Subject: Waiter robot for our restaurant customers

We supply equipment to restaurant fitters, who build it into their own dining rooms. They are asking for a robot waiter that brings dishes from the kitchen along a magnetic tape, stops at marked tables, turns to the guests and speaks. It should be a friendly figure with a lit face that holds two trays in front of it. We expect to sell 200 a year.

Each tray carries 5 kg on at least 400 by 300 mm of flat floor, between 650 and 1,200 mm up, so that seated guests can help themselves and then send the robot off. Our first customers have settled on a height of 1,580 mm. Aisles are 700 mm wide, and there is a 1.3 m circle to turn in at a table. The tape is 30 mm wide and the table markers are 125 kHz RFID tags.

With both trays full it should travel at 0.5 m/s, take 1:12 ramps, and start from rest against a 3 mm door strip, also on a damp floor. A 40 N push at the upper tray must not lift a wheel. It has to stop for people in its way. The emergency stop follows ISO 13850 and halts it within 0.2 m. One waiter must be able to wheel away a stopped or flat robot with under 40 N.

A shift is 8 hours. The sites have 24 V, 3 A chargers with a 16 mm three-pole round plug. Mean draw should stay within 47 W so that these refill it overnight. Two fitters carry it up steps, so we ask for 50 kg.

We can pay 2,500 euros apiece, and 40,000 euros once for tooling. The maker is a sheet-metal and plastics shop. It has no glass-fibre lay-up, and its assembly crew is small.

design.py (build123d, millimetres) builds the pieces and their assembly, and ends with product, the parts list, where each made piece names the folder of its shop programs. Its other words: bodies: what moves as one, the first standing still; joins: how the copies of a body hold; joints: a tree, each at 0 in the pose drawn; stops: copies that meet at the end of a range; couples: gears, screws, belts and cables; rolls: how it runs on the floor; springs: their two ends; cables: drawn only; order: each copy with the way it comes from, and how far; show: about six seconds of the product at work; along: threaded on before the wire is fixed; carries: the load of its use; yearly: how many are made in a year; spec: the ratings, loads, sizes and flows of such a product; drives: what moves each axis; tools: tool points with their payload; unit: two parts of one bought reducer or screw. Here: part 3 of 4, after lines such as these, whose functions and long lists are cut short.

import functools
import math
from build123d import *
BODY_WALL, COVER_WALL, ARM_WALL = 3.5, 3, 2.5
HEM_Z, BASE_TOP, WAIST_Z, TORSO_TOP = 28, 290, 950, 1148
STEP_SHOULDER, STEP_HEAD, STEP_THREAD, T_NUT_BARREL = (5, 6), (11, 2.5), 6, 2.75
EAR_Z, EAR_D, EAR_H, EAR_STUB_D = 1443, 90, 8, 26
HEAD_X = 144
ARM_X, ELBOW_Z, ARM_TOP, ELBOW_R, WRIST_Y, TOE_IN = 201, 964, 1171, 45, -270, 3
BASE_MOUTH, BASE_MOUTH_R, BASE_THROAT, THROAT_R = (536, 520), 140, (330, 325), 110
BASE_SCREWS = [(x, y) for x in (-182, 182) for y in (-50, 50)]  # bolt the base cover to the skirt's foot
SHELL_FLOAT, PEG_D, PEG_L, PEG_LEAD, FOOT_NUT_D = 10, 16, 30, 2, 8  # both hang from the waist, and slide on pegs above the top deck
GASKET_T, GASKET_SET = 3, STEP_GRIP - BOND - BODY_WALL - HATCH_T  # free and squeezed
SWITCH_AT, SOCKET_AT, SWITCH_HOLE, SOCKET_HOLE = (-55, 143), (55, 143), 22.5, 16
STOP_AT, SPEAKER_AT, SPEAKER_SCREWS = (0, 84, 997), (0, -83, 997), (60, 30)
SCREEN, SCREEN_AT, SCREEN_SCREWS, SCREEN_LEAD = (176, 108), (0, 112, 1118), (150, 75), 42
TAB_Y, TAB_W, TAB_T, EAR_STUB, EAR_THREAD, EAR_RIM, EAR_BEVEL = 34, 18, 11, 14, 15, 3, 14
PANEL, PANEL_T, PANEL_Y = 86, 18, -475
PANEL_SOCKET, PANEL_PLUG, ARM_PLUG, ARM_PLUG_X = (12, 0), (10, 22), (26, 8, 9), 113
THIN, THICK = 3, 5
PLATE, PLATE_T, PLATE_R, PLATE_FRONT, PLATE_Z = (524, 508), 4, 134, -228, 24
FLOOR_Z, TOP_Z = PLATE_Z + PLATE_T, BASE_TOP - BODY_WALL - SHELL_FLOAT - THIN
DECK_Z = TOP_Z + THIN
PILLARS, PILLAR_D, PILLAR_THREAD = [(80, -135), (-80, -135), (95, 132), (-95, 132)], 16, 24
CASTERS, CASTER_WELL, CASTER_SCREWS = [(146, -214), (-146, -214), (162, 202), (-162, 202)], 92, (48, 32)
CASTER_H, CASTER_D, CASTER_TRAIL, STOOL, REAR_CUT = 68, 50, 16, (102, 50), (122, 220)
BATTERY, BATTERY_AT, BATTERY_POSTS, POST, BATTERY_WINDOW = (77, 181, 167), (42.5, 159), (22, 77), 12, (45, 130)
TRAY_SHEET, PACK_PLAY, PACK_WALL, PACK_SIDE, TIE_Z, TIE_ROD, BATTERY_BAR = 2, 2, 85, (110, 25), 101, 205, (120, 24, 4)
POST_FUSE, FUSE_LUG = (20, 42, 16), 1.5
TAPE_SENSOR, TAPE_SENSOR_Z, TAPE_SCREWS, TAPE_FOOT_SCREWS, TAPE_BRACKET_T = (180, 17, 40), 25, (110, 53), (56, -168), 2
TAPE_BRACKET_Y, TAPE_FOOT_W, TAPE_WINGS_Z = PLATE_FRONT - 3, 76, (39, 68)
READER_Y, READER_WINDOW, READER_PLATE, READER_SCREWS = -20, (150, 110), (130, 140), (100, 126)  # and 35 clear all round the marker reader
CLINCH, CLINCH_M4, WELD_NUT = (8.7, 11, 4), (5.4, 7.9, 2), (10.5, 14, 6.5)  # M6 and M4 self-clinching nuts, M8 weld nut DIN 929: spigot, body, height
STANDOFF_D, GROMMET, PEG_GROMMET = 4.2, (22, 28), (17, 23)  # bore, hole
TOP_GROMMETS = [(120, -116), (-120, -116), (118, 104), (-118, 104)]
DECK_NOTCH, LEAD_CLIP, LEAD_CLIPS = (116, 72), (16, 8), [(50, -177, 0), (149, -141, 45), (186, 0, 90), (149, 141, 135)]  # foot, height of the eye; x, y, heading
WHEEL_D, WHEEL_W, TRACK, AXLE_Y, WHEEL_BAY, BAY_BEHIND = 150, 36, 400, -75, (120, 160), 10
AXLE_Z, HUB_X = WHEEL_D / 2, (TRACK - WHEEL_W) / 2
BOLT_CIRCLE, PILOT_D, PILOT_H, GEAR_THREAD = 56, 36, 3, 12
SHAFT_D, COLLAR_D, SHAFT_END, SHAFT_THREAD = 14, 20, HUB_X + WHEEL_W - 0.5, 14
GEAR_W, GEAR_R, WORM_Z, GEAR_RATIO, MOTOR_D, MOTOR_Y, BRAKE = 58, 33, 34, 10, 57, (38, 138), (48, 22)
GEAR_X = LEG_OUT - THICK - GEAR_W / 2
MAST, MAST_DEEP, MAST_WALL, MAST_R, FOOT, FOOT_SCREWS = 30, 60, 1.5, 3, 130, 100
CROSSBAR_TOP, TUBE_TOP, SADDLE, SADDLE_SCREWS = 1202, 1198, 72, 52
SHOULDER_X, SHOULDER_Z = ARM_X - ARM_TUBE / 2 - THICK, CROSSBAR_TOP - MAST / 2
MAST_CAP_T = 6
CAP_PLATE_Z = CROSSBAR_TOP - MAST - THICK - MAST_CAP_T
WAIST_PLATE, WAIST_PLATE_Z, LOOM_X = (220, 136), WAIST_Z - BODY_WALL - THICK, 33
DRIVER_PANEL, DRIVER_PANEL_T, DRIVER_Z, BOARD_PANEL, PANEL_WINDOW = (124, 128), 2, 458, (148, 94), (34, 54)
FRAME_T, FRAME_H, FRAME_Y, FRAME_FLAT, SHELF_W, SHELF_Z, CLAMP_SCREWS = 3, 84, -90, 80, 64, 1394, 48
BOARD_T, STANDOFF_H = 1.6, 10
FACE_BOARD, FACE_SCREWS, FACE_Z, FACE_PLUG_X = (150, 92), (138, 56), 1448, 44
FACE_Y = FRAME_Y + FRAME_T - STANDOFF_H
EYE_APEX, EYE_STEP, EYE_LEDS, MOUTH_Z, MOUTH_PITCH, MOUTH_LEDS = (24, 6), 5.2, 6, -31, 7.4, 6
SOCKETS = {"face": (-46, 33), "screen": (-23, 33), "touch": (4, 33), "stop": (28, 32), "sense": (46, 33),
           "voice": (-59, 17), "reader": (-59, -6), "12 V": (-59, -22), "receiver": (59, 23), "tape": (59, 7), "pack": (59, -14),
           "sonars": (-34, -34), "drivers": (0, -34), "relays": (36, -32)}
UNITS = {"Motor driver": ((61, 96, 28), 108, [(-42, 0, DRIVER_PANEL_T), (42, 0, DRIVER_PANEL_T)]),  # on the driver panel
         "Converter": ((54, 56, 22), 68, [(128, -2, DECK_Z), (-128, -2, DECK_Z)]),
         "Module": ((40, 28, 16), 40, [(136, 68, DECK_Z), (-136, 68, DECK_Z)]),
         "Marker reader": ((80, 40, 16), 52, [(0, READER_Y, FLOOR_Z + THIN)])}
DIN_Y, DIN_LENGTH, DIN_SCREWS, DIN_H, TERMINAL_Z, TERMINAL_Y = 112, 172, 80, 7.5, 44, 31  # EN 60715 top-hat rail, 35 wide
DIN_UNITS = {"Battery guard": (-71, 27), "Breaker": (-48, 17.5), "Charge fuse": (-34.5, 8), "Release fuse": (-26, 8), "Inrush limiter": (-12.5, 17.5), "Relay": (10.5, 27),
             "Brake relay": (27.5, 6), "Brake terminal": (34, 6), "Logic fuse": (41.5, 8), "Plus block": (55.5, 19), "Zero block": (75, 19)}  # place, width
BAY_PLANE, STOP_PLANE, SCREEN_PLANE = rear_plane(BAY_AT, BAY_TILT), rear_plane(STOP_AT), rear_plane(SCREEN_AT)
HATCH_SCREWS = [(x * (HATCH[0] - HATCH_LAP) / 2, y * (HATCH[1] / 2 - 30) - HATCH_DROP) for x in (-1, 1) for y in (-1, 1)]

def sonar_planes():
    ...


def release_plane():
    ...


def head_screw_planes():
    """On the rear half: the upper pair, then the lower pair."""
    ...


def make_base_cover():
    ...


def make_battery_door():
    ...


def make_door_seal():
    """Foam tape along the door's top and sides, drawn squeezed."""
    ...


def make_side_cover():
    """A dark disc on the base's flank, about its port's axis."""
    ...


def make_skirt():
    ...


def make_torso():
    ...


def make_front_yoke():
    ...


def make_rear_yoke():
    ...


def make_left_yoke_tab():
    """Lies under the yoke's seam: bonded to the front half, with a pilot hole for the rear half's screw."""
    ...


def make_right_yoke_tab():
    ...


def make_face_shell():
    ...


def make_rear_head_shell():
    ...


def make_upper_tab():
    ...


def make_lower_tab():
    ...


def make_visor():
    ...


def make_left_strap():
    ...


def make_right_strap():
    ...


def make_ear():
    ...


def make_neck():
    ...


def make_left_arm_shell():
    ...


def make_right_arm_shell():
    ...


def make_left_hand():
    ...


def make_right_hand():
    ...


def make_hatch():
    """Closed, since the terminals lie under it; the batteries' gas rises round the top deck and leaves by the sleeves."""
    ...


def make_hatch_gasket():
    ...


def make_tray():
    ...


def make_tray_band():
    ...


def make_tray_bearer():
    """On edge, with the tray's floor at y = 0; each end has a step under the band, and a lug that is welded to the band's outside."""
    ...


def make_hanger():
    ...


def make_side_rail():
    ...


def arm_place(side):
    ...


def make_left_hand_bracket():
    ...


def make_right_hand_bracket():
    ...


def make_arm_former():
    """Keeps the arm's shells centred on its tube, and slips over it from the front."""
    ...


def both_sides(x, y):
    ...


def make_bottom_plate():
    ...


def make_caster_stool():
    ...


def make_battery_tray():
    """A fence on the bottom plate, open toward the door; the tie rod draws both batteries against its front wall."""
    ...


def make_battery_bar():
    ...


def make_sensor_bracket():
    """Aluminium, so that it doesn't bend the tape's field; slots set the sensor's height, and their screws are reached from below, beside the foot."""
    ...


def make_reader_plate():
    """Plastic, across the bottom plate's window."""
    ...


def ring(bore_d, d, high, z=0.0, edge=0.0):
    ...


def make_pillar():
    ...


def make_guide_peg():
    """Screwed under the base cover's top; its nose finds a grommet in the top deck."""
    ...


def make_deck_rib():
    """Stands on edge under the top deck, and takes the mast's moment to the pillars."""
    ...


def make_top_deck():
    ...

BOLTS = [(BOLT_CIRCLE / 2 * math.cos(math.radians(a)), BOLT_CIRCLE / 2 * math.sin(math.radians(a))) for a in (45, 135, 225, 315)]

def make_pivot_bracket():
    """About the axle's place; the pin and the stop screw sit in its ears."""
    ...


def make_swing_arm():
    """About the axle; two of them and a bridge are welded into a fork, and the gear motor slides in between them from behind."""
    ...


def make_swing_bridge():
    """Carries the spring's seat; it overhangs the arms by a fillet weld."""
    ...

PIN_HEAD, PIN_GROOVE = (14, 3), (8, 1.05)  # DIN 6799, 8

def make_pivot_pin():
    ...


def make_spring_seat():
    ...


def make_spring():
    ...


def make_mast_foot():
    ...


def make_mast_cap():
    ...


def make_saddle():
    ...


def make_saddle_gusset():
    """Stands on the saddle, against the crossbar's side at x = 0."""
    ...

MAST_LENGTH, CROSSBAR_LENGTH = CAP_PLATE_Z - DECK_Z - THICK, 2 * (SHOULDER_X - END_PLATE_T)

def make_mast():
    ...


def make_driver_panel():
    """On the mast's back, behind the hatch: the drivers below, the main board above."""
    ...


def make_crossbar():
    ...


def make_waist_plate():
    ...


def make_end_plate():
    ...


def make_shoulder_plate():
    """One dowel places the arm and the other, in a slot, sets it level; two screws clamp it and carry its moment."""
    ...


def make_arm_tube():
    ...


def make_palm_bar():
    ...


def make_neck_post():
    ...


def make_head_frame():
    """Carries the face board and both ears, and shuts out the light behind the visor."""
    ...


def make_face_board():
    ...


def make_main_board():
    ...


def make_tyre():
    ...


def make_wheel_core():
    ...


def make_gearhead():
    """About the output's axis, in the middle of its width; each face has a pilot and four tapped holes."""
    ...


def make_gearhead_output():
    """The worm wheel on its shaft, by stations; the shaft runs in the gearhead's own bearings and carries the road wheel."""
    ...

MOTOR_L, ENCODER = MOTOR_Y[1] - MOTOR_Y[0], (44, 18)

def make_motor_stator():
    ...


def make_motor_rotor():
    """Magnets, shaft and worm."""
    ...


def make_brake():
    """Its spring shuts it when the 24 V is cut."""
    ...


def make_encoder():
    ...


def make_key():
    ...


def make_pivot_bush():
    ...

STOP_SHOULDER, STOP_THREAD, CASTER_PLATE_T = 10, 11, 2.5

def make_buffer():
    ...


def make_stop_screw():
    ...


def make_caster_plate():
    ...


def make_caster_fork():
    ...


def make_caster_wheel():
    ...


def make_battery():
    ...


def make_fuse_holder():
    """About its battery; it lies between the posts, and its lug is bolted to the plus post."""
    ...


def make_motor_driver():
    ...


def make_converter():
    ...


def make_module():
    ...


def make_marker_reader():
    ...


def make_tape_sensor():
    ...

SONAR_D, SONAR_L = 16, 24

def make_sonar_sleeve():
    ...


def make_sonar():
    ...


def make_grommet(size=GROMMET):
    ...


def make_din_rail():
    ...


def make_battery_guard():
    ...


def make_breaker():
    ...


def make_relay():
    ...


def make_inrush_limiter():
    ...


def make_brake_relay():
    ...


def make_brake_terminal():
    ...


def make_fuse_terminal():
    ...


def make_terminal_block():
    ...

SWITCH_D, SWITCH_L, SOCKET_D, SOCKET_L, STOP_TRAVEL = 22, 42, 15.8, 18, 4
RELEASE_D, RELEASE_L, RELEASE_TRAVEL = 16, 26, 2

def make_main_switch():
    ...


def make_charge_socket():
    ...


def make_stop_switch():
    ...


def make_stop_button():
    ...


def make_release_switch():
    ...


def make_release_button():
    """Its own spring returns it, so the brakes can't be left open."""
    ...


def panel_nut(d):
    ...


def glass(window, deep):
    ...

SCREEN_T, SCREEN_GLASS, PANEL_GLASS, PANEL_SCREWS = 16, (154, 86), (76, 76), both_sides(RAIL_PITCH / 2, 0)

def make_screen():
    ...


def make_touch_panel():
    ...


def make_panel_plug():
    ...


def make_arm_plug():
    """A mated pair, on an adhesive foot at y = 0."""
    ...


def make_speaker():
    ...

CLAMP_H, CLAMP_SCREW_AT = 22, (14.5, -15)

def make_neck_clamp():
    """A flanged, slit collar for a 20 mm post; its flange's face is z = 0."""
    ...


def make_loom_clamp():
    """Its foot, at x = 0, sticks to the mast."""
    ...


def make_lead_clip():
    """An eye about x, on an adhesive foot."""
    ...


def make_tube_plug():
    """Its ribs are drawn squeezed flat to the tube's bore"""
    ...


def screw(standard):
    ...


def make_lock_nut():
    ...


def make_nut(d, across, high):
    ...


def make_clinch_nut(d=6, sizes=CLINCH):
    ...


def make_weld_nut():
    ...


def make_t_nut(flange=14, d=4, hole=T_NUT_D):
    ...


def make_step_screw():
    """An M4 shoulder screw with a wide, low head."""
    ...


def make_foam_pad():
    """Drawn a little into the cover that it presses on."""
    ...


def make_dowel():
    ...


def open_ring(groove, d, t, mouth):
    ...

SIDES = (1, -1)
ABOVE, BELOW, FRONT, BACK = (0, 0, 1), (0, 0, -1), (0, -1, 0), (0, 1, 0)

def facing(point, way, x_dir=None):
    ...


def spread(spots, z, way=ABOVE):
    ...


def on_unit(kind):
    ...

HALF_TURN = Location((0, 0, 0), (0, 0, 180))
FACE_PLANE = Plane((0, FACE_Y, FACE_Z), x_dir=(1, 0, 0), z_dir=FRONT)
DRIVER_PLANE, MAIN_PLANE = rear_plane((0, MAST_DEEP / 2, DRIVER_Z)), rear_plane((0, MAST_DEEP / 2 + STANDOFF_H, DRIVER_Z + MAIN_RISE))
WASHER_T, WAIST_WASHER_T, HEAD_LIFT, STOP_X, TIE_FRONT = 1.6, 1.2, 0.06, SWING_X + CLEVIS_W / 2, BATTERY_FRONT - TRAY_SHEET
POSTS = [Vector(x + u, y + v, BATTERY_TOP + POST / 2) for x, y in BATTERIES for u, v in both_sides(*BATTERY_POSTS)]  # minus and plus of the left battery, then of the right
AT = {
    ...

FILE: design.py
    # head
    "Head screw": [plane.location for plane in head_screw_planes()],
    "Clamp screw": [facing((CLAMP_SCREW_AT[0], 16, SHELF_Z + CLAMP_SCREW_AT[1]), BACK)],
    "Frame screw": spread(both_sides(CLAMP_SCREWS / 2, 0), SHELF_Z + FRAME_T),
    "Ear": [Location((side * HEAD_X, 0, EAR_Z), (0, side * 90, 0)) for side in SIDES],
    "Ear screw": [facing((side * (HEAD_X - EAR_STUB - FRAME_T), 0, EAR_Z), (-side, 0, 0)) for side in SIDES],
}


# ================================================================ Cables
def lead(d, colour, *points, ends_on="frame"):
    """A cable through corner points, each bend rounded; a fourth number is a bend's own radius. Its last leg is fast to ends_on."""
    spots = [Vector(*tuple(p)[:3]) for p in points]
    ways = [(b - a).normalized() for a, b in zip(spots, spots[1:])]
    stations = [(spots[0], ways[0])]
    for point, spot, before, after in zip(points[1:], spots[1:], ways, ways[1:]):
        back = (*point, 4 * d)[3] * math.tan(math.radians(before.get_angle(after)) / 2)
        stations += [(spot - before * back, before), (spot + after * back, after)] if back > 2 else [(spot, (before + after).normalized())]
    stations.append((spots[-1], ways[-1]))
    return {"d": d, "finish": f"{colour} plastic",
            "through": [[ends_on if k >= len(stations) - 2 else "frame", plain(spot), plain(way)] for k, (spot, way) in enumerate(stations)]}


def plain(vector):
    return [round(v, 3) + 0.0 for v in vector]


def terminal(unit, row, high, aside=0):
    """Up out of a rail unit's front (-1) or rear (1) terminal, to that height."""
    x, y = DIN_UNITS[unit][0] + aside, DIN_Y + row * TERMINAL_Y
    return [(x, y, DECK_Z + TERMINAL_Z), (x, y, high)]


def jumper(d, colour, high, start, end):
    """From one rail unit's terminal over to another's: unit, row and how far aside."""
    return lead(d, colour, *terminal(*start[:2], high, start[2]), *terminal(*end[:2], high, end[2])[::-1])


def socket(name, back, aside=0):
    """Backward out of a main board's socket, to that y."""
    x, y, z = MAIN_PLANE.from_local_coords((*SOCKETS[name], BOARD_T + 7))
    return [(x + aside, y, z), (x + aside, back, z)]


def beside_board(name, back, x, low):
    """Out of a socket to the side, clear of the hatch's opening, and down."""
    way = socket(name, back)
    return [*way, (x, back, way[0][2]), (x, back, low)]


def over_board(name, back, high, x, y, top, aside=0):
    """Out of a socket, over the board's upper edge and up the mast."""
    way = socket(name, back, aside)
    return [*way, (way[0][0], back, high), (x, MAST_DEEP / 2 + 12, high + 25), (x, y, high + 60), (x, y, top)]


def down(grommet, dx, dy, top, bottom=262):
    return [(grommet[0] + dx, grommet[1] + dy, z) for z in (top, bottom)]


def up_mast(x, y, top, bottom=465):
    return [(x, y, bottom, 30), (x, y, top)]


def behind(plane, spot, length, aside, room=30):
    """Into the back of a panel switch or socket."""
    return [tuple(plane.from_local_coords((spot[0] + aside, spot[1], -length - more))) for more in (room, 0)]


def to_bay(x, low, spot, length, aside, room):
    """Up beside the hatch's opening, and across to the main switch or the charge socket."""
    way = behind(BAY_PLANE, spot, length, aside, room)
    return [(x, way[0][1], low), (x, *way[0][1:]), *way]


def under_driver(side, x, low, y=50):
    """Up into a motor driver's lower end."""
    return [(side * x, y, low), (side * x, y, DRIVER_Z - UNITS["Motor driver"][0][1] / 2)]


def power_leads():
    left, right = TOP_GROMMETS[2:]
    z, post_y = POSTS[0].Z + 3, POSTS[0].Y - POST / 2
    fuse_y = POSTS[0].Y + POST / 2 + FUSE_LUG - POST_FUSE[1]
    to_battery = lambda side, grommet, high, x, y: [*down(grommet, -side * 3, 7, high, 235), (side * 115, 165, z), (x, 165, z), (x, y, z)]
    leads = [lead(3.5, "red", (BATTERY_AT[0], fuse_y, z), (BATTERY_AT[0], 180, z), (POSTS[2].X, 180, z), (POSTS[2].X, post_y, z)),
             lead(3.5, "red", *terminal("Breaker", 1, 364), *to_battery(-1, right, 364, -BATTERY_AT[0], fuse_y)),
             lead(3.5, "black", *terminal("Zero block", 1, 350, 3), *to_battery(1, left, 350, POSTS[0].X, post_y)),
             lead(3.5, "red", *terminal("Breaker", -1, 352, -4), *to_bay(-112, 352, SWITCH_AT, SWITCH_L, 4, 18)),
             lead(3.5, "red", *terminal("Battery guard", -1, 344, -4), *to_bay(-118, 344, SWITCH_AT, SWITCH_L, -4, 24)),
             jumper(3.5, "red", 374, ("Battery guard", 1, 4), ("Plus block", 1, 4)), jumper(2, "black", 378, ("Battery guard", 1, -6), ("Zero block", 1, -3)),
             jumper(3.5, "red", 362, ("Plus block", 1, -4), ("Relay", 1, -9)), jumper(3.5, "red", 352, ("Relay", -1, -9), ("Inrush limiter", 1, 3)),
             jumper(2, "black", 368, ("Inrush limiter", 1, -4), ("Zero block", 1, -7)),
             jumper(3.5, "red", 356, ("Breaker", -1, 4), ("Charge fuse", 1, 0)),
             lead(2.5, "red", *terminal("Charge fuse", -1, 366), *to_bay(-106, 366, SOCKET_AT, SOCKET_L, 3.5, 16)),
             lead(2.5, "black", *terminal("Zero block", 1, 395, -0.5), *to_bay(-102, 395, SOCKET_AT, SOCKET_L, -3.5, 32)),
             lead(2, "yellow", *socket("sense", 88), *behind(BAY_PLANE, SOCKET_AT, SOCKET_L, 0, 24)),
             jumper(3.5, "red", 342, ("Plus block", -1, 0), ("Logic fuse", 1, 0)),
             lead(2.5, "green", *terminal("Zero block", 1, 335, 7), (PILLARS[2][0], PILLARS[2][1] - 5, 335, 8), (PILLARS[2][0], PILLARS[2][1] - 5, DECK_Z + 8))]
    for side, grommet, name in zip(SIDES, (left, right), ("left", "right")):
        leads.append(lead(3.5, "red", *terminal("Inrush limiter", -1, 384, side * 4), *under_driver(side, 18, 384)))
        leads.append(lead(3.5, "black", *terminal("Zero block", -1, 376 + side * 3, side * 2 + 5), *under_driver(side, 24, 376 + side * 3, 42)))
        edge, z = side * (UNITS["Converter"][2][0][0] - UNITS["Converter"][0][0] / 2), DECK_Z + 12
        for colour, unit, aside, high, y in (("red", "Logic fuse", side + 2, 338, 10), ("black", "Zero block", side * 1.2 - 6, 350, 2)):
            leads.append(lead(2, colour, *terminal(unit, -1, high, aside), (side * 80, 48 - y, high), (side * 80, y, 320), (side * 80, y, z), (edge, y, z)))
        # Each lead hangs in a bow over its motor, whose tail rises and falls by 39
        x, top, back = side * GEAR_X, AXLE_Z + WORM_Z, AXLE_Y + MOTOR_Y[1]
        on_drive = lambda dx, y, d: [(x + dx, y, top + 55), (x + dx, y, top + math.sqrt(d * d / 4 - dx * dx))]
        leads.append(lead(5, "black", *under_driver(side, 56, 372)[::-1], *down(grommet, -side * 2, -6, 372, 245), (x, -10, 210), *on_drive(0, back - 33, MOTOR_D), ends_on=f"{name} swing"))
        leads.append(lead(4, "grey", *under_driver(side, 66, 388)[::-1], *down(grommet, side * 6, -2, 388, 245), (side * 155, 160, 200), *on_drive(0, back + BRAKE[1] + 9, ENCODER[0]), ends_on=f"{name} swing"))
        for colour, row, high in (("red", -1, 390), ("black", 1, 360)):
            leads.append(lead(2, colour, *terminal("Brake terminal", row, high, side * 2), *down(grommet, side * (row * 2 - 3), 0.5, high, 240), (side * (172 + 3 * row), 122, 200),
                              *on_drive(side * (12 + 3 * row), back + BRAKE[1] / 2, BRAKE[0]), ends_on=f"{name} swing"))
    return leads


def brake_leads():
    to_button = lambda high, k: [(LOOM_X + 8 + k, 44, high), *up_mast(LOOM_X + 1.75 * k, 10.5, 965, 420), *behind(release_plane(), (0, 0), RELEASE_L, -k, 18)]
    pack = socket("pack", 70)
    return [jumper(2, "red", 358, ("Logic fuse", -1, -1), ("Relay", 1, 2)), jumper(2, "red", 350, ("Relay", -1, 2), ("Brake relay", 1, -1.5)),
            jumper(2, "red", 334, ("Brake relay", 1, 1.5), ("Brake terminal", -1, 0)), jumper(2, "black", 336, ("Brake terminal", 1, 0), ("Zero block", -1, -1.5)),
            jumper(2, "red", 362, ("Breaker", 1, 5), ("Release fuse", -1, 0)),
            lead(2, "red", *terminal("Release fuse", 1, 368), *to_button(368, -2)), lead(2, "red", *terminal("Brake relay", -1, 364, 2), *to_button(364, 2)),
            *(lead(3, "blue", *socket("relays", 68, k), (socket("relays", 68, k)[0][0], 68, high), *terminal(unit, -1, high, aside)[::-1])
              for unit, aside, k, high in (("Relay", 9, 2, 400), ("Brake relay", -1, -2, 392))),
            *(lead(2, colour, *((x, y, z + k) for x, y, z in pack), (-96 - k, 70, pack[0][2] + k), (-96 - k, 70, high), *terminal(unit, -1, high, aside)[::-1])
              for colour, unit, aside, k, high in (("red", "Logic fuse", -3, -4, 408), ("orange", "Brake terminal", 0, 0, 404)))]


def signal_leads():
    left, right = TOP_GROMMETS[:2]
    edge, z = UNITS["Converter"][2][0][0] - UNITS["Converter"][0][0] / 2, DECK_Z + 12
    module_top, reader_top = DECK_Z + UNITS["Module"][0][2], FLOOR_Z + THIN + UNITS["Marker reader"][0][2]
    (mx, my, _), stop_y = UNITS["Module"][2][0], STOP_AT[1] - SWITCH_L
    leads = [lead(4, "black", *beside_board("12 V", 66, 94, 480), (80, -20, 360), (80, -20, z - 2), (edge, -20, z - 2)),
             lead(4.5, "grey", *beside_board("voice", my, mx - 8, module_top)), lead(3, "grey", *beside_board("receiver", my, -mx, module_top)),
             *(lead(2, colour, (mx + 8 + k, my, module_top), (mx + 8 + k, my, 400 + k), *up_mast(LOOM_X + k, -18, 968, 465 + k), (LOOM_X + 8 + k, -64 - k, SPEAKER_AT[2]), (15, -64 - k, SPEAKER_AT[2]))
               for colour, k in (("red", -2), ("black", 2))),
             lead(4, "grey", *beside_board("tape", 66, -104, 480), *down(right, 4, 4, 345, 255), (-110, -180, 190), (-20, -239, 100), (-20, -239, TAPE_SENSOR_Z + TAPE_SENSOR[2])),
             lead(3, "grey", *beside_board("reader", 64, 102, 480), *down(left, -4, 4, 345, 235), (60, -90, 190), (20, READER_Y, 110), (20, READER_Y, reader_top)),
             lead(4, "grey", *over_board("screen", 66, 634, LOOM_X, 4, 1020), (LOOM_X - 10, 20, 1055), (LOOM_X - 10, 55, 1095), (0, 55, 1125), (0, 55, SCREEN_AT[2] + SCREEN_LEAD), (0, SCREEN_AT[1], SCREEN_AT[2] + SCREEN_LEAD)),
             lead(4, "orange", *over_board("stop", 66, 626, -LOOM_X, 4, 965), (-LOOM_X - 14, stop_y + 6, STOP_AT[2]), (-10, stop_y + 6, STOP_AT[2]))]
    for plane, k in zip(sonar_planes(), (3, 0, -3)):
        back, high, notch_y = [tuple(plane.offset(1.2 - SONAR_L - more).origin) for more in (0, 30)], BASE_TOP + BODY_WALL + LEAD_CLIP[1] + k, 20 - BASE_THROAT[1] / 2
        clips = [Vector(x, y, high) + Vector(way * LEAD_CLIP[0], 0).rotate(Axis.Z, heading) for x, y, heading in LEAD_CLIPS for way in (-1, 1)]
        plug = socket("sonars", 78 - k, 2.5 * k)
        leads.append(lead(2.5, "black", *back, (-k, notch_y, 250), (-k, notch_y, high), *clips, (104, 128 - k, 420), (104, 78 - k, plug[0][2]), *plug[::-1]))
    for side in SIDES:
        leads.append(lead(3.5, "grey", *socket("drivers", 64, side * 3), (side * 3, 64, 392), *under_driver(side, 32, 392, 54)))
        start = over_board("face", 66, 624, LOOM_X, -9, 1080) if side > 0 else [(-edge, -20, z), (-80, -20, z), (-80, -20, 400), *up_mast(-LOOM_X, -9, 1080)]
        eye = FACE_Z + EYE_APEX[1]
        leads.append(lead(4, "grey" if side > 0 else "black", *start, (side * 10, -43, 1135), (side * 10, -43, 1205), (side * 14, -18, 1240), (side * 14, -18, 1300),
                          (side * FACE_PLUG_X, -55, 1370), (side * FACE_PLUG_X, -55, eye), (side * FACE_PLUG_X, FACE_Y + 7, eye)))
        # A touch panel's lead parts at the shoulder and at the panel, and is drawn through the arm's tube
        inner, outer = (side * (ARM_PLUG_X + k * ARM_PLUG[0] / 2) for k in (-1, 1))
        y, over = (MAST + ARM_PLUG[1]) / 2, CROSSBAR_TOP + 2.5
        leads.append(lead(2.5, "black", *over_board("touch", 60, 636, side * LOOM_X, 17, 1090, side * 4), (side * 60, y, 1140), (side * 70, y, SHOULDER_Z), (inner, y, SHOULDER_Z)))
        arm = [(*(arm_place(side) * Pos(0, v, h)).position, r) for v, h, r in ((0, over, 8), (0, ELBOW_Z, ELBOW_R), (PANEL_Y, ELBOW_Z, 20))]
        plug = AT["Panel plug"][side < 0]
        leads.append(lead(2.5, "black", (outer, y, SHOULDER_Z), (side * 140, y, SHOULDER_Z), (side * 152, y, over), (side * 172, 0, over), *arm,
                          *(tuple((plug * Pos(0, 0, PANEL_PLUG[1] + more)).position) for more in (15, 0))))
    return leads


# ================================================================ Order of assembly
def copies(name, *numbers):
    return [f"{name}-{n}" for n in numbers or range(1, len(AT[name]) + 1)]


def of_side(name, k, places=None):
    """The copies on the left (k = 0) or on the right (k = 1)."""
    count = len(AT[places or name]) // 2
    return copies(name, *range(k * count + 1, (k + 1) * count + 1))


def put(names, way=None, travel=0, **more):
    return {"put": [names] if isinstance(names, str) else names, **({"from": plain(way), "travel": travel} if way else {}), **more}


def along(name, travel, *numbers, back=False):
    """Steps that bring copies in along their own axes."""
    return [put(f"{name}-{n}", AT[name][n - 1].z_axis.direction * (-1 if back else 1), travel) for n in numbers or range(1, len(AT[name]) + 1)]


def group(name, *steps):
    return {"group": name, "steps": list(steps)}


GEARMOTOR_PARTS = ("Gearhead", "Gearhead output", "Motor stator", "Motor rotor", "Brake", "Encoder")

def drive_steps(k, name):
    n, out, inward = k + 1, (SIDES[k], 0, 0), (-SIDES[k], 0, 0)
    return [
        group(f"{name} drive", put(f"Swing bridge-{n}"), put(of_side("Swing arm", k), BELOW, 10), *along("Pivot bush", 8, 2 * n - 1, 2 * n, back=True), put(f"Spring seat-{n}", ABOVE, 10), *along("Seat screw", 14, n),
              put([f"{part}-{n}" for part in GEARMOTOR_PARTS], path=[plain(Vector(inward) * (PILOT_H + 1)), [0, 90, 0]]), put(of_side("Gearhead screw", k), out, 18), put(f"Key-{n}", BACK, 10)),
        put(f"@{name} drive", ABOVE, 120), put(f"Pivot pin-{n}", out, 80), put(f"Pivot clip-{n}", ABOVE, 20), put(f"Buffer-{n}", out, 14), put(f"Stop screw-{n}", out, 24),
        put(f"Stop nut-{n}", inward, 8), put([f"Wheel core-{n}", f"Tyre-{n}"], out, 90), put(f"Wheel washer-{n}", out, 5), put(f"Wheel screw-{n}", out, 14)]


def arm_steps(k, name):
    n, turned_in = k + 1, lambda way: Vector(way).rotate(Axis.Z, -SIDES[k] * TOE_IN)
    return [group(f"{name} arm", put(f"Arm tube-{n}"), put(f"Shoulder plate-{n}", (-SIDES[k], 0, 0), 10), put(f"Palm bar-{n}", ABOVE, 10), put(f"Arm former-{n}", turned_in(FRONT), 45),
                  put(f"{name.title()} hand-1", turned_in(FRONT), 135), put(f"Left arm shell-{n}", turned_in((1, 0, 0)), 70), put(f"Right arm shell-{n}", turned_in((-1, 0, 0)), 70)),
            put(f"@{name} arm", (SIDES[k], 0, 0), 30), put(of_side("Shoulder screw", k), (SIDES[k], 0, 0), 18)]


def order():
    """For service, the batteries slide out by their door. The main board with its plugs, screws and programming header faces the hatch, as do the motor drivers, and the rail's fuses
    and relays lie just under it. A drive's leads are reached by the side port; with that side blocked up, wheel and casters come out below. Only a gear motor or a spring needs the shells off:
    head, yokes, the crossbar with arms and rack, and the torso come first, each unplugged, and then skirt and base cover lift off as one."""
    return [
        put("Bottom plate-1"), *(group(f"stool {n}", put(f"Caster stool-{n}"), *along("Caster nut", 5, *range(4 * n - 3, 4 * n + 1))) for n in (1, 2, 3, 4)),
        group("battery tray", put("Battery tray-1"), *along("Tie nut", 5)), *(put(f"@stool {n}", ABOVE, 20) for n in (1, 2, 3, 4)), put("@battery tray", ABOVE, 20), put(copies("Pivot bracket"), ABOVE, 20),
        *(put(copies("Caster plate", n) + copies("Caster fork", n) + copies("Caster wheel", n), BELOW, 70) for n in (1, 2, 3, 4)), *along("Caster screw", 12),
        group("tape sensor", put("Sensor bracket-1"), put("Tape sensor-1", FRONT, 10), *along("Tape sensor screw", 12)), put("@tape sensor", ABOVE, 20),
        group("reader", put("Reader plate-1"), put("Marker reader-1", ABOVE, 20), *along("Reader screw", 12), *along("Reader nut", 8)), put("@reader", ABOVE, 20), *along("Floor screw", 8),
        *drive_steps(0, "left"), *drive_steps(1, "right"),
        *along("Pillar", 10), *along("Pillar screw", 22), *along("Spring", 12), *along("Tie rod", 12),
        group("top deck", put("Top deck-1"), put(copies("Deck rib") + copies("Mast nut") + copies("Rail nut"), BELOW, 5), *along("Top grommet", 8),
              *along("Peg grommet", 8), put(copies("Spring seat", 3, 4), BELOW, 10), *along("Seat screw", 14, 3, 4),
              put(["Converter 12 V-1", "Converter 5 V-1", "Voice module-1", "Receiver-1", "DIN rail-1"], ABOVE, 10), *along("Unit screw", 8), *along("Rail screw", 10),
              put([f"{unit}-1" for unit in DIN_UNITS], ABOVE, 10)),
        put("@top deck", ABOVE, 40), *along("Deck screw", 27),
        group("driver panel", put("Driver panel-1"), *along("Driver nut", 5), *along("Standoff", 12, 1, 2, 3, 4, back=True)),
        group("mast", put("Mast-1"), put("Mast foot-1", BELOW, 10), put("Waist plate-1", ABOVE, 230), put("Mast cap-1", ABOVE, 10), put("@driver panel", BACK, 10),
              put(of_side("Loom clamp", 0), (1, 0, 0), 10), put(of_side("Loom clamp", 1), (-1, 0, 0), 10)), put("@mast", ABOVE, 90), *along("Mast screw", 18),
        *along("Motor driver", 20), *along("Driver screw", 10), put("Main board-1", BACK, 20), *along("Board screw", 8, 1, 2, 3, 4),
        group("base cover", put("Base cover-1"), *along("Sonar sleeve", 12), *along("Sonar", 26),
              *(put(name, path=[plain(place.z_axis.direction * 6), [-place.position.X, -place.position.Y, 0], [0, 0, -260]])
                for kind in ("Port nut", "Door nut") for name, place in zip(copies(kind), AT[kind]))),
        group("skirt", put("Skirt-1"), *(put(name, path=[plain(BAY_PLANE.z_dir * -8), [x / 2, 0, 0], plain(BAY_PLANE.z_dir * 80)]) for name, (x, _) in zip(copies("Hatch nut"), HATCH_SCREWS)),
              *(put(name, path=[[0, 0, 8], [-x / 2, 0, 0], [0, 0, -40]]) for name, (x, _) in zip(copies("Cover nut"), BASE_SCREWS)),
              *(put(name, path=[[0, 0, 8], [-x / 2, -y / 2, 0], [0, 0, -40]]) for name, (x, y, _) in zip(copies("Lead clip"), LEAD_CLIPS)),
              *along("Main switch", 45), *along("Switch nut", 42, 1), *along("Charge socket", 20), *along("Socket nut", 18),
              put("@base cover", BELOW, 20), *along("Guide peg", 10), *along("Cover screw", 42)), put("@skirt", ABOVE, 1150),
        group("torso", put("Torso-1"), *(put(name, path=[plain(place.z_axis.direction * 45), [0, 0, 120]]) for name, place in zip(copies("Yoke nut"), AT["Yoke nut"])),
              *along("Speaker", 10), *along("Speaker screw", 10), put(["Stop switch-1", "Stop button-1"], BACK, 45), *along("Switch nut", 42, 2),
              put(["Release switch-1", "Release button-1"], release_plane().z_dir, 30), *along("Release nut", 26), *along("Yoke pad", 5)), put("@torso", ABOVE, 230),
        *along("Waist washer", 220), *along("Waist screw", 220),
        group("crossbar", put("Crossbar-1"), put("Saddle-1", BELOW, 10), put(copies("Saddle gusset", 1, 2), BACK, 10), put(copies("Saddle gusset", 3, 4), FRONT, 10), *along("End plate", 10), put("Neck post-1", ABOVE, 10), *along("Dowel", 14), put(copies("Arm plug"), BACK, 10)),
        put("@crossbar", ABOVE, 20), *along("Saddle screw", 14),
        *arm_steps(0, "left"), *arm_steps(1, "right"), put("Neck-1", ABOVE, 200),
        group("rear yoke", put("Rear yoke-1"), put(["Screen-1", "Screen glass-1"], BACK, 10), *along("Screen screw", 12)), put("@rear yoke", BACK, 120),
        group("front yoke", put("Front yoke-1"), put(["Left yoke tab-1", "Right yoke tab-1"], BACK, 40)), put("@front yoke", FRONT, 160), *along("Yoke screw", 14), *along("Tab screw", 15),
        group("head frame", put("Head frame-1"), *along("Standoff", 12, 5, 6, 7, 8, back=True), put("Face board-1", FRONT, 12), *along("Board screw", 8, 5, 6, 7, 8), *along("Ear", 10), *along("Ear screw", 18),
              put("Neck clamp-1", BELOW, 10), *along("Frame screw", 12)),
        put("@head frame", ABOVE, 30), *along("Clamp screw", 28),
        group("face", put("Face shell-1"), put("Visor-1", FRONT, 40), put("Left strap-1", (1, 0, 0), 20), put("Right strap-1", (-1, 0, 0), 20), put(copies("Upper tab", 1, 2) + copies("Lower tab", 1, 2), BACK, 50)),
        put("@face", FRONT, 180), put("Rear head shell-1", BACK, 150), *along("Head screw", 15),
        group("rack", put("Tray band-1"), put("Hanger-1", (-1, 0, 0), 10), put("Hanger-2", (-1, 0, 0), 10), put(copies("Hanger", 3, 4), (1, 0, 0), 10), put("Tray band-2", BELOW, 30), put(copies("Tray bearer"), BELOW, 20),
              put(copies("Side rail", 1, 2), (1, 0, 0), 15), put(copies("Side rail", 3, 4), (-1, 0, 0), 15), put(["Left hand bracket-1", "Right hand bracket-1"], ABOVE, 10), *along("Tube plug", 10),
              *(put([f"Touch panel-{k + 1}", f"Panel glass-{k + 1}"], (side, 0, 0), 10) for k, side in enumerate(SIDES)), *along("Panel screw", 18)),
        put("@rack", FRONT, 260), *along("Hand washer", 5), *along("Hand screw", 12),
        *(put(name, path=[[-side * 25, 0, 0], [0, -160, 0]]) for name, side in zip(copies("Panel plug"), SIDES)),
        put(copies("Battery"), BACK, 230), put("Battery bar-1", BACK, 30), *along("Bar nut", 20), put(copies("Fuse holder", 1, 2), BACK, 90), *along("Post screw", 14),
        put("Door seal-1", BACK, 10), *along("Door pad", 5), put("Battery door-1", BACK, 40), *along("Door screw", 14),
        *along("Port pad", 5), *along("Side cover", 20), *along("Port screw", 14),
        put("Hatch gasket-1", BAY_PLANE.z_dir, 30), put("Hatch-1", BAY_PLANE.z_dir, 30), *along("Hatch screw", 12), *along("Tray", 35)]


def several(names):
    return [names] if isinstance(names, str) else names


def made(names, material, finish, **more):
    return {name: {"folder": name.lower().replace(" ", "_"), "material": material, "finish": finish, **more} for name in several(names)}


def bought(names, what, finish, material, grams, **more):
    return {name: {"bought": what, "finish": finish, "material": material, "grams": grams, **more} for name in several(names)}


def thread(d, pitch, start, end, male=False):
    return {"male": male, "d": d, "pitch": pitch, "from": list(start), "to": list(end)}


STEEL, STRONG_STEEL, STAINLESS, ALLOY, SHEET_ALLOY = "mild steel S235", "structural steel S355", "stainless steel 304", "aluminium 6061-T6", "aluminium 5052-H32"
RED, WHITE, COATED, DARK = "#c4101e paint", "#f2efe8 paint", "dark grey paint", "#1c1a1c plastic"
GEARMOTOR = f"brushless gear motor 24 V 60 W 1000 rpm 0.57 N m with back-drivable {GEAR_RATIO}:1 worm gearbox, 14 mm shaft for 400 N radial, spring brake 0.25 N m and 500-line encoder"
CASTER, RELEASE = f"swivel castor {CASTER_D}, 50 kg", "momentary push switch 16 mm, NO, 24 V 3 A"
# Screws and rods in metal threads of wheels, drives, chassis, mast and rack are set with medium threadlocker, which has no entry under joins
SCREWS = {"Caster screw": "ISO7380 M6x10", "Tape sensor screw": "ISO7380 M4x10", "Floor screw": "ISO7380 M3x6", "Reader screw": "ISO7380 M3x10", "Pillar screw": "ISO7380 M8x20",
          "Deck screw": "ISO4762 M8x25", "Cover screw": "ISO7380 M6x40", "Gearhead screw": "ISO7380 M5x16", "Post screw": "ISO7380 M5x10",
          "Wheel screw": "ISO7380 M6x12", "Seat screw": "ISO7380 M6x12", "Driver screw": "ISO7380 M4x8", "Unit screw": "ISO7380 M3x6", "Board screw": "ISO7380 M3x6",
          "Mast screw": "ISO4762 M8x16", "Waist screw": "ISO7380 M5x16", "Saddle screw": "ISO4762 M6x12", "Shoulder screw": "ISO4762 M8x16", "Panel screw": "ISO7380 M4x16",
          "Hand screw": "ISO7380 M6x10", "Speaker screw": "ISO7380 M3x8", "Screen screw": "ISO7380 M4x10", "Clamp screw": "ISO4762 M4x25",
          "Frame screw": "ISO7380 M5x10", "Ear screw": "ISO7380 M5x16", "Head screw": "TAPPING 3.5x13",
          "Tab screw": "TAPPING 3.5x13", "Rail screw": "ISO7380 M4x8"}


if __name__ == "__main__":
    assembly = Compound(children=[
        Pos(0, 0, PLATE_Z) * make_bottom_plate(),  # Bottom plate-1
        *[place * make_caster_stool() for place in AT["Caster stool"]],  # Caster stool
        *[place * make_caster_plate() for place in AT["Caster"]],  # Caster plate
        *[place * make_caster_fork() for place in AT["Caster"]],  # Caster fork
        *[place * make_caster_wheel() for place in AT["Caster wheel"]],  # Caster wheel
        *[place * make_clinch_nut() for place in AT["Caster nut"]],  # Caster nut
        make_battery_tray(),  # Battery tray-1
        *[place * make_battery() for place in AT["Battery"]],  # Battery
        *[place * make_fuse_holder() for place in AT["Battery"]],  # Fuse holder
        AT["Battery bar"][0] * make_battery_bar(),  # Battery bar-1
        AT["Tie nut"][0] * make_clinch_nut(),  # Tie nut-1
        AT["Tie rod"][0] * ring(0, 6, TIE_ROD, -TIE_ROD, 0.6),  # Tie rod-1
        AT["Bar nut"][0] * make_lock_nut(),  # Bar nut-1
        make_sensor_bracket(),  # Sensor bracket-1
        Pos(0, TAPE_BRACKET_Y, TAPE_SENSOR_Z) * make_tape_sensor(),  # Tape sensor-1
        on_unit("Marker reader")[0] * make_marker_reader(),  # Marker reader-1
        Pos(0, 0, FLOOR_Z) * make_reader_plate(),  # Reader plate-1
        *[place * make_nut(3, 5.5, 2.4) for place in AT["Reader nut"]],  # Reader nut
        *[place * make_pillar() for place in AT["Pillar"]],  # Pillar
        Pos(0, 0, TOP_Z) * make_top_deck(),  # Top deck-1
        *[place * make_deck_rib() for place in AT["Deck rib"]],  # Deck rib
        *[place * make_grommet(PEG_GROMMET) for place in AT["Peg grommet"]],  # Peg grommet
        *[place * make_grommet() for place in AT["Top grommet"]],  # Top grommet
        *[place * make_clinch_nut(4, CLINCH_M4) for place in AT["Rail nut"]],  # Rail nut
        *[place * make_weld_nut() for place in AT["Mast nut"]],  # Mast nut
        *[place * ring(3, STANDOFF_D, STANDOFF_H) for place in AT["Standoff"]],  # Standoff
        MAIN_PLANE.location * make_main_board(),  # Main board-1
        on_unit("Converter")[0] * make_converter(),  # Converter 12 V-1
        on_unit("Converter")[1] * make_converter(),  # Converter 5 V-1
        on_unit("Module")[0] * make_module(),  # Voice module-1
        on_unit("Module")[1] * make_module(),  # Receiver-1
        Pos(0, DIN_Y, DECK_Z) * make_din_rail(),  # DIN rail-1
        AT["Battery guard"][0] * make_battery_guard(),  # Battery guard-1
        AT["Breaker"][0] * make_breaker(),  # Breaker-1
        AT["Relay"][0] * make_relay(),  # Relay-1
        AT["Inrush limiter"][0] * make_inrush_limiter(),  # Inrush limiter-1
        AT["Brake relay"][0] * make_brake_relay(),  # Brake relay-1
        AT["Brake terminal"][0] * make_brake_terminal(),  # Brake terminal-1
        AT["Release fuse"][0] * make_fuse_terminal(),  # Release fuse-1
        AT["Charge fuse"][0] * make_fuse_terminal(),  # Charge fuse-1
        AT["Logic fuse"][0] * make_fuse_terminal(),  # Logic fuse-1
        AT["Plus block"][0] * make_terminal_block(),  # Plus block-1
        AT["Zero block"][0] * make_terminal_block(),  # Zero block-1
        *[place * make_pivot_bracket() for place in AT["Pivot bracket"]],  # Pivot bracket
        *[place * make_swing_arm() for place in AT["Swing arm"]],  # Swing arm
        *[place * make_swing_bridge() for place in AT["Swing bridge"]],  # Swing bridge
        *[place * make_pivot_bush() for place in AT["Pivot bush"]],  # Pivot bush
        *[place * make_pivot_pin() for place in AT["Pivot pin"]],  # Pivot pin
        *[place * open_ring(PIN_GROOVE[0], 16, 1, 6.5) for place in AT["Pivot clip"]],  # Pivot clip
        *[place * make_buffer() for place in AT["Buffer"]],  # Buffer
        *[place * make_stop_screw() for place in AT["Stop screw"]],  # Stop screw
        *[place * make_nut(6, 10, 3.2) for place in AT["Stop nut"]],  # Stop nut
        *[place * make_key() for place in AT["Key"]],  # Key
        *[place * make_gearhead() for place in AT["Gearhead"]],  # Gearhead
        *[place * make_gearhead_output() for place in AT["Gearhead output"]],  # Gearhead output
        *[place * make_motor_stator() for place in AT["Motor"]],  # Motor stator
        *[place * make_motor_rotor() for place in AT["Motor"]],  # Motor rotor
        *[place * make_brake() for place in AT["Brake"]],  # Brake
        *[place * make_encoder() for place in AT["Encoder"]],  # Encoder
        *[place * make_wheel_core() for place in AT["Wheel"]],  # Wheel core
        *[place * make_tyre() for place in AT["Wheel"]],  # Tyre
        *[place * ring(6.4, 24, WASHER_T) for place in AT["Wheel washer"]],  # Wheel washer
        *[place * make_spring_seat() for place in AT["Spring seat"]],  # Spring seat
        *[place * make_spring() for place in AT["Spring"]],  # Spring
        Pos(0, 0, DECK_Z) * make_mast_foot(),  # Mast foot-1
        Pos(0, 0, DECK_Z + THICK) * make_mast(),  # Mast-1
        Pos(0, 0, WAIST_PLATE_Z) * make_waist_plate(),  # Waist plate-1
        Pos(0, 0, CAP_PLATE_Z) * make_mast_cap(),  # Mast cap-1
        DRIVER_PLANE.location * make_driver_panel(),  # Driver panel-1
        *[place * make_clinch_nut(4, CLINCH_M4) for place in AT["Driver nut"]],  # Driver nut
        *[place * make_motor_driver() for place in AT["Motor driver"]],  # Motor driver
        *[place * make_loom_clamp() for place in AT["Loom clamp"]],  # Loom clamp
        Pos(0, 0, CAP_PLATE_Z + MAST_CAP_T) * make_saddle(),  # Saddle-1
        *[place * make_saddle_gusset() for place in AT["Saddle gusset"]],  # Saddle gusset
        Location((-CROSSBAR_LENGTH / 2, 0, SHOULDER_Z), (0, 90, 0)) * make_crossbar(),  # Crossbar-1
        *[place * make_end_plate() for place in AT["End plate"]],  # End plate
        *[place * make_dowel() for place in AT["Dowel"]],  # Dowel
        *[place * make_arm_plug() for place in AT["Arm plug"]],  # Arm plug
        Pos(0, 0, CROSSBAR_TOP) * make_neck_post(),  # Neck post-1
        *[place * make_shoulder_plate() for place in AT["Shoulder plate"]],  # Shoulder plate
        *[place * make_arm_tube() for place in AT["Arm"]],  # Arm tube
        *[place * make_palm_bar() for place in AT["Palm bar"]],  # Palm bar
        *[place * make_arm_former() for place in AT["Arm former"]],  # Arm former
        *[place * make_left_arm_shell() for place in AT["Arm"]],  # Left arm shell
        *[place * make_right_arm_shell() for place in AT["Arm"]],  # Right arm shell
        AT["Arm"][0] * make_left_hand(),  # Left hand-1
        AT["Arm"][1] * make_right_hand(),  # Right hand-1
        make_base_cover(),  # Base cover-1
        *[place * make_guide_peg() for place in AT["Guide peg"]],  # Guide peg
        make_battery_door(),  # Battery door-1
        make_door_seal(),  # Door seal-1
        *[place * make_t_nut() for place in AT["Door nut"]],  # Door nut
        *[place * make_foam_pad() for place in AT["Door pad"]],  # Door pad
        *[place * make_side_cover() for place in AT["Side cover"]],  # Side cover
        *[place * make_t_nut() for place in AT["Port nut"]],  # Port nut
        *[place * make_foam_pad() for place in AT["Port pad"]],  # Port pad
        *[place * make_sonar_sleeve() for place in AT["Sonar sleeve"]],  # Sonar sleeve
        *[place * make_sonar() for place in AT["Sonar"]],  # Sonar
        make_skirt(),  # Skirt-1
        *[place * make_t_nut(18, 6, FOOT_NUT_D) for place in AT["Cover nut"]],  # Cover nut
        *[place * make_lead_clip() for place in AT["Lead clip"]],  # Lead clip
        BAY_PLANE.location * make_hatch_gasket(),  # Hatch gasket-1
        BAY_PLANE.offset(GASKET_SET).location * make_hatch(),  # Hatch-1
        *[place * make_t_nut() for place in AT["Hatch nut"]],  # Hatch nut
        AT["Main switch"][0] * make_main_switch(),  # Main switch-1
        AT["Charge socket"][0] * make_charge_socket(),  # Charge socket-1
        *[place * panel_nut(SWITCH_D) for place in AT["Switch nut"]],  # Switch nut
        AT["Socket nut"][0] * panel_nut(SOCKET_D),  # Socket nut-1
        make_torso(),  # Torso-1
        *[place * ring(5.3, 15, WAIST_WASHER_T) for place in AT["Waist washer"]],  # Waist washer
        *[place * make_t_nut(10) for place in AT["Yoke nut"]],  # Yoke nut
        *[place * make_foam_pad() for place in AT["Yoke pad"]],  # Yoke pad
        STOP_PLANE.location * make_stop_switch(),  # Stop switch-1
        STOP_PLANE.location * make_stop_button(),  # Stop button-1
        release_plane().location * make_release_switch(),  # Release switch-1
        release_plane().location * make_release_button(),  # Release button-1
        AT["Release nut"][0] * panel_nut(RELEASE_D),  # Release nut-1
        AT["Speaker"][0] * make_speaker(),  # Speaker-1
        make_front_yoke(),  # Front yoke-1
        make_left_yoke_tab(),  # Left yoke tab-1
        make_right_yoke_tab(),  # Right yoke tab-1
        make_rear_yoke(),  # Rear yoke-1
        AT["Screen"][0] * make_screen(),  # Screen-1
        AT["Screen"][0] * glass(SCREEN_GLASS, SCREEN_T),  # Screen glass-1
        Pos(0, 0, CROSSBAR_TOP) * make_neck(),  # Neck-1
        Pos(0, 0, SHELF_Z) * make_neck_clamp(),  # Neck clamp-1
        make_head_frame(),  # Head frame-1
        FACE_PLANE.location * make_face_board(),  # Face board-1
        *[place * make_ear() for place in AT["Ear"]],  # Ear
        make_face_shell(),  # Face shell-1
        make_visor(),  # Visor-1
        make_left_strap(),  # Left strap-1
        make_right_strap(),  # Right strap-1
        *[place * make_upper_tab() for place in (Location(), HALF_TURN)],  # Upper tab
        *[place * make_lower_tab() for place in (Location(), HALF_TURN)],  # Lower tab
        make_rear_head_shell(),  # Rear head shell-1
        *[place * make_tray_band() for place in AT["Tray band"]],  # Tray band
        *[place * make_tray_bearer() for place in AT["Tray bearer"]],  # Tray bearer
        *[place * make_hanger() for place in AT["Hanger"]],  # Hanger
        *[place * make_tube_plug() for place in AT["Tube plug"]],  # Tube plug
        *[place * make_side_rail() for place in AT["Side rail"]],  # Side rail
        make_left_hand_bracket(),  # Left hand bracket-1
        make_right_hand_bracket(),  # Right hand bracket-1
        *[place * make_touch_panel() for place in AT["Touch panel"]],  # Touch panel
        *[place * glass(PANEL_GLASS, PANEL_T) for place in AT["Touch panel"]],  # Panel glass
        *[place * make_panel_plug() for place in AT["Panel plug"]],  # Panel plug
        *[place * ring(6.4, 18, WASHER_T) for place in AT["Hand washer"]],  # Hand washer
        *[place * make_tray() for place in AT["Tray"]],  # Tray
        *[place * screw(SCREWS["Caster screw"]) for place in AT["Caster screw"]],  # Caster screw
        *[place * screw(SCREWS["Tape sensor screw"]) for place in AT["Tape sensor screw"]],  # Tape sensor screw
        *[place * screw(SCREWS["Floor screw"]) for place in AT["Floor screw"]],  # Floor screw
        *[place * screw(SCREWS["Pillar screw"]) for place in AT["Pillar screw"]],  # Pillar screw
        *[place * screw(SCREWS["Deck screw"]) for place in AT["Deck screw"]],  # Deck screw
        *[place * screw(SCREWS["Cover screw"]) for place in AT["Cover screw"]],  # Cover screw
        *[place * screw(SCREWS["Gearhead screw"]) for place in AT["Gearhead screw"]],  # Gearhead screw
        *[place * screw(SCREWS["Wheel screw"]) for place in AT["Wheel screw"]],  # Wheel screw
        *[place * screw(SCREWS["Seat screw"]) for place in AT["Seat screw"]],  # Seat screw
        *[place * screw(SCREWS["Driver screw"]) for place in AT["Driver screw"]],  # Driver screw
        *[place * screw(SCREWS["Unit screw"]) for place in AT["Unit screw"]],  # Unit screw
        *[place * screw(SCREWS["Board screw"]) for place in AT["Board screw"]],  # Board screw
        *[place * screw(SCREWS["Mast screw"]) for place in AT["Mast screw"]],  # Mast screw
        *[place * screw(SCREWS["Waist screw"]) for place in AT["Waist screw"]],  # Waist screw
        *[place * screw(SCREWS["Saddle screw"]) for place in AT["Saddle screw"]],  # Saddle screw
        *[place * screw(SCREWS["Shoulder screw"]) for place in AT["Shoulder screw"]],  # Shoulder screw
        *[place * screw(SCREWS["Panel screw"]) for place in AT["Panel screw"]],  # Panel screw
        *[place * screw(SCREWS["Hand screw"]) for place in AT["Hand screw"]],  # Hand screw
        *[place * make_step_screw() for place in AT["Hatch screw"]],  # Hatch screw
        *[place * screw(SCREWS["Speaker screw"]) for place in AT["Speaker screw"]],  # Speaker screw
        *[place * screw(SCREWS["Screen screw"]) for place in AT["Screen screw"]],  # Screen screw
        *[place * screw(SCREWS["Clamp screw"]) for place in AT["Clamp screw"]],  # Clamp screw
        *[place * screw(SCREWS["Frame screw"]) for place in AT["Frame screw"]],  # Frame screw
        *[place * screw(SCREWS["Ear screw"]) for place in AT["Ear screw"]],  # Ear screw
        *[place * make_step_screw() for place in AT["Yoke screw"]],  # Yoke screw
        *[place * screw(SCREWS["Head screw"]) for place in AT["Head screw"]],  # Head screw
        *[place * screw(SCREWS["Tab screw"]) for place in AT["Tab screw"]],  # Tab screw
        *[place * screw(SCREWS["Rail screw"]) for place in AT["Rail screw"]],  # Rail screw
        *[place * screw(SCREWS["Reader screw"]) for place in AT["Reader screw"]],  # Reader screw
        *[place * screw(SCREWS["Post screw"]) for place in AT["Post screw"]],  # Post screw
        *[place * make_step_screw() for place in AT["Door screw"]],  # Door screw
        *[place * make_step_screw() for place in AT["Port screw"]],  # Port screw
    ])

NAMED_SIDES = list(enumerate(("left", "right")))
CASTER_NAMES = ("left caster", "right caster", "left rear caster", "right rear caster")
SWING_PARTS = ("Swing bridge", "Gearhead", "Motor stator", "Brake", "Encoder", "Spring seat", "Seat screw")
WHEEL_PARTS = ("Gearhead output", "Key", "Wheel core", "Tyre", "Wheel washer", "Wheel screw")
CASTER_TURNS = {f"{name} swivel": round(math.degrees(math.atan2(y - AXLE_Y, x))) for name, (x, y) in zip(CASTER_NAMES, CASTERS)}  # as the robot turns on the spot
TABLE_TURN = 60 * TRACK / WHEEL_D  # of each wheel, to turn the body by 60 degrees

product = {
    "name": "Tape-guided restaurant waiter robot",
    "yearly": 200,
    "pieces": {
        **made("Base cover", "PA6", RED), **made("Skirt", "PA6", WHITE), **made("Torso", "PA6", WHITE), **made("Front yoke", "ABS", RED), **made("Rear yoke", "ABS", RED),
        **made("Face shell", "ABS", WHITE, inside="black paint"), **made("Rear head shell", "ABS", WHITE, inside="black paint"), **made("Visor", "acrylic", "#500a14 clear plastic"),
        **made(("Upper tab", "Lower tab", "Left yoke tab", "Right yoke tab"), "PA12", DARK), **made("Left strap", "PA12", "#2a1014 paint"), **made("Right strap", "PA12", "#2a1014 paint"),
        **made("Ear", "ABS", "#2a1014 paint"), **made("Neck", "ABS", WHITE), **made("Left arm shell", "ABS", WHITE), **made("Right arm shell", "ABS", WHITE),
        **made("Left hand", "ABS", WHITE), **made("Right hand", "ABS", WHITE), **made("Arm former", "ABS", DARK), **made("Hatch", "ABS", DARK), **made("Tray", "ABS", DARK),
        **made("Battery door", "ABS", RED), **made("Side cover", "ABS", "#2a1014 plastic"), **made("Reader plate", "ABS", DARK), **made("Hatch gasket", "foam", "black rubber"),
        **made(("Tray band", "Tray bearer", "Hanger", "Side rail", "Left hand bracket", "Right hand bracket"), STAINLESS, "polished stainless steel"),
        **made(("Bottom plate", "Caster stool", "Battery tray", "Battery bar", "Pivot bracket", "Swing arm", "Swing bridge", "Mast foot", "Mast", "Waist plate", "Mast cap", "Saddle", "Saddle gusset",
                "Crossbar", "End plate", "Neck post", "Shoulder plate", "Palm bar", "Driver panel"), STEEL, COATED),
        **made(("Top deck", "Deck rib", "Arm tube"), STRONG_STEEL, COATED),
        **made(("Pillar", "Guide peg", "Spring seat"), ALLOY, "aluminium"),
        **made("Sensor bracket", SHEET_ALLOY, "aluminium"), **made("Head frame", SHEET_ALLOY, "black paint"),
        **made("Pivot pin", "steel C45", "blackened steel"), **made("Spring", "spring steel", "zinc steel"),
        **made("Main board", "FR4", "green plastic"), **made("Face board", "FR4", "black plastic"),
        **bought("Gearhead", GEARMOTOR, "aluminium", "aluminium A380", 750,
                 threads=[thread(5, 0.8, (side * GEAR_W / 2, y, z), (side * (GEAR_W / 2 - GEAR_THREAD), y, z)) for side in SIDES for y, z in BOLTS]),
        **bought("Gearhead output", GEARMOTOR, "steel", "steel C45", 350, threads=[thread(6, 1, (0, 0, SHAFT_END), (0, 0, SHAFT_END - SHAFT_THREAD))]),
        **bought("Brake", GEARMOTOR, "blackened steel", STEEL, 200),
        **bought("Motor stator", GEARMOTOR, "black paint", STEEL, 900), **bought("Motor rotor", GEARMOTOR, "steel", "steel C45", 300), **bought("Encoder", GEARMOTOR, DARK, "PA6", 50),
        **bought("Wheel core", "drive wheel 150 x 36, keyed bore 14", "aluminium", "aluminium A356", 420), **bought("Tyre", "drive wheel 150 x 36, keyed bore 14", "#55585c rubber", "TPU", 200),
        **bought("Caster plate", CASTER, "zinc steel", STEEL, 90), **bought("Caster fork", CASTER, "zinc steel", STEEL, 85),
        **bought("Caster wheel", CASTER, "#55585c plastic", "PA6", 35),  # its polyurethane tread is drawn in one with the core
        **bought("Key", "parallel key DIN 6885 A 5 x 5 x 20", "steel", "steel C45", 3.7),
        **bought("Pivot bush", "flanged sintered bronze bush 10 x 14 x 7", "bronze", "sintered bronze", 6),
        **bought("Buffer", "polyurethane sleeve 8 x 14 x 10, 90 Shore A", "black rubber", "TPU", 1.3),
        **bought("Stop screw", "shoulder screw ISO 7379 8 x 10, M6", "blackened steel", "alloy steel 42CrMo4", 11, threads=[thread(6, 1, (0, 0, -STOP_SHOULDER), (0, 0, -STOP_SHOULDER - STOP_THREAD), True)]),
        **bought("Wheel washer", "body washer 6.4 x 24 x 1.6", "zinc steel", STEEL, 5),
        **bought("Mast nut", "hexagon weld nut DIN 929 M8", "steel", STEEL, 6, threads=[thread(8, 1.25, (0, 0, WELD_NUT[2]), (0, 0, -0.9))]),
        **bought(("Hatch nut", "Door nut", "Port nut"), "bonding nut M4, flange 14", "brass", "brass C360", 3, threads=[thread(4, 0.7, (0, 0, 2), (0, 0, -T_NUT_BARREL))]),
        **bought("Yoke nut", "bonding nut M4, flange 10", "brass", "brass C360", 1.5, threads=[thread(4, 0.7, (0, 0, 2), (0, 0, -T_NUT_BARREL))]),
        **bought("Cover nut", "bonding nut M6, flange 18", "brass", "brass C360", 4.5, threads=[thread(6, 1, (0, 0, 2), (0, 0, -T_NUT_BARREL))]),
        **bought(("Yoke pad", "Door pad", "Port pad"), "self-adhesive EPDM foam washer 5 x 12, 3 thick and squeezed to 2", "black rubber", "foam", 0.05),
        **bought(("Yoke screw", "Door screw", "Port screw", "Hatch screw"), "truss-head shoulder screw 5 x 6, M4 with a nylon locking patch", "blackened steel", "bolt steel 23MnB4", 2.7,
                 threads=[thread(4, 0.7, (0, 0, -STEP_SHOULDER[1]), (0, 0, -STEP_SHOULDER[1] - STEP_THREAD), True)]),
        **bought("Door seal", "self-adhesive EPDM foam tape 6 wide, 3 thick and squeezed to 2", "black rubber", "foam", 1.5),
        **bought("Hand washer", "large washer ISO 7093 M6", "zinc steel", STEEL, 2.8), **bought("Waist washer", "large washer ISO 7093 M5", "zinc steel", STEEL, 1.5),
        **bought("Loom clamp", "self-adhesive flat cable clamp 45", "white plastic", "PA6", 5), **bought("Lead clip", "self-adhesive cable clip 8", "white plastic", "PA6", 1),
        **bought("Neck clamp", "flanged shaft clamp 20", "aluminium", ALLOY, 60, threads=[*(thread(5, 0.8, (x, y, 0), (x, y, -8)) for x, y in both_sides(CLAMP_SCREWS / 2, 0)),
                                                                                         thread(4, 0.7, (CLAMP_SCREW_AT[0], -0.75, CLAMP_SCREW_AT[1]), (CLAMP_SCREW_AT[0], -16, CLAMP_SCREW_AT[1]))]),
        **bought("Tube plug", "ribbed tube plug 10 x 10", "#b8b8b8 plastic", "LDPE", 0.6),
        **bought("Top grommet", "grommet 22 x 28", "black rubber", "rubber EPDM", 3), **bought("Peg grommet", "grommet 17 x 23", "black rubber", "rubber EPDM", 2),
        **bought("Battery", "sealed lead-acid battery 12 V 20 Ah", "#26282c plastic", "ABS", 6000,
                 threads=[thread(5, 0.8, (x, y + POST / 2, BATTERY[2] + POST / 2), (x, y - POST / 2, BATTERY[2] + POST / 2)) for x, y in both_sides(*BATTERY_POSTS)]),
        **bought("Motor driver", "brushless motor driver 24 V 10 A, RS-485", "black paint", ALLOY, 220),
        **bought("Converter 12 V", "DC-DC converter 24 V to 12 V 3 A", "aluminium", "aluminium A380", 110), **bought("Converter 5 V", "DC-DC converter 24 V to 5 V 3 A", "aluminium", "aluminium A380", 110),
        **bought("Voice module", "MP3 voice module 12 V with 5 W amplifier", DARK, "ABS", 25), **bought("Receiver", "radio receiver 433 MHz 5 V", DARK, "ABS", 20),
        **bought("Marker reader", "RFID marker reader 125 kHz 12 V", DARK, "ABS", 70),
        **bought("Tape sensor", "magnetic guide sensor, 16 points, 12 V, RS-485", "#2850a0 paint", ALLOY, 230,
                 threads=[thread(4, 0.7, (x, 0, z - TAPE_SENSOR_Z), (x, -10, z - TAPE_SENSOR_Z)) for x, z in both_sides(TAPE_SCREWS[0] / 2, TAPE_SCREWS[1])]),
        **bought("Sonar", "ultrasonic sensor 40 kHz 5 V", "#141414 plastic", "ABS", 12), **bought("Sonar sleeve", "rubber sleeve for a 16 mm ultrasonic sensor", "black rubber", "silicone", 2),
        **bought("DIN rail", "top-hat rail EN 60715 35 x 7.5", "zinc steel", "galvanised steel DX51D", 42),
        **bought("Fuse holder", "battery-post fuse holder with blade fuse 20 A 58 V", "red plastic", "PA6", 25),
        **bought("Battery guard", "DIN low-voltage disconnect 24 V 20 A, opens at 22 V", "#2850a0 plastic", "PA6", 110), **bought("Breaker", "DC circuit breaker 16 A", "white plastic", "PA6", 115),
        **bought(("Charge fuse", "Logic fuse"), "DIN fuse terminal with fuse 5 A 5 x 20", "light grey plastic", "PA6", 18),
        **bought("Relay", "DIN power relay 2 NO 30 A, coil 12 V", "#303438 plastic", "PA6", 120),
        **bought("Inrush limiter", "DIN inrush current limiter 24 V DC 16 A, 4.7 ohm bridged after 0.1 s", "light grey plastic", "PA6", 70),
        **bought("Brake relay", "DIN slim relay, 1 changeover 6 A, coil 12 V", "#303438 plastic", "PA6", 30),
        **bought("Brake terminal", "DIN two-level terminal with a 36 V suppressor diode between its levels", "light grey plastic", "PA6", 18),
        **bought("Release fuse", "DIN fuse terminal with fuse 1 A 5 x 20", "light grey plastic", "PA6", 18),
        **bought("Release switch", RELEASE, "stainless steel", STAINLESS, 14, threads=[thread(RELEASE_D, 1, (0, 0, 0), (0, 0, -15), True)]), **bought("Release button", RELEASE, DARK, "PA6", 2),
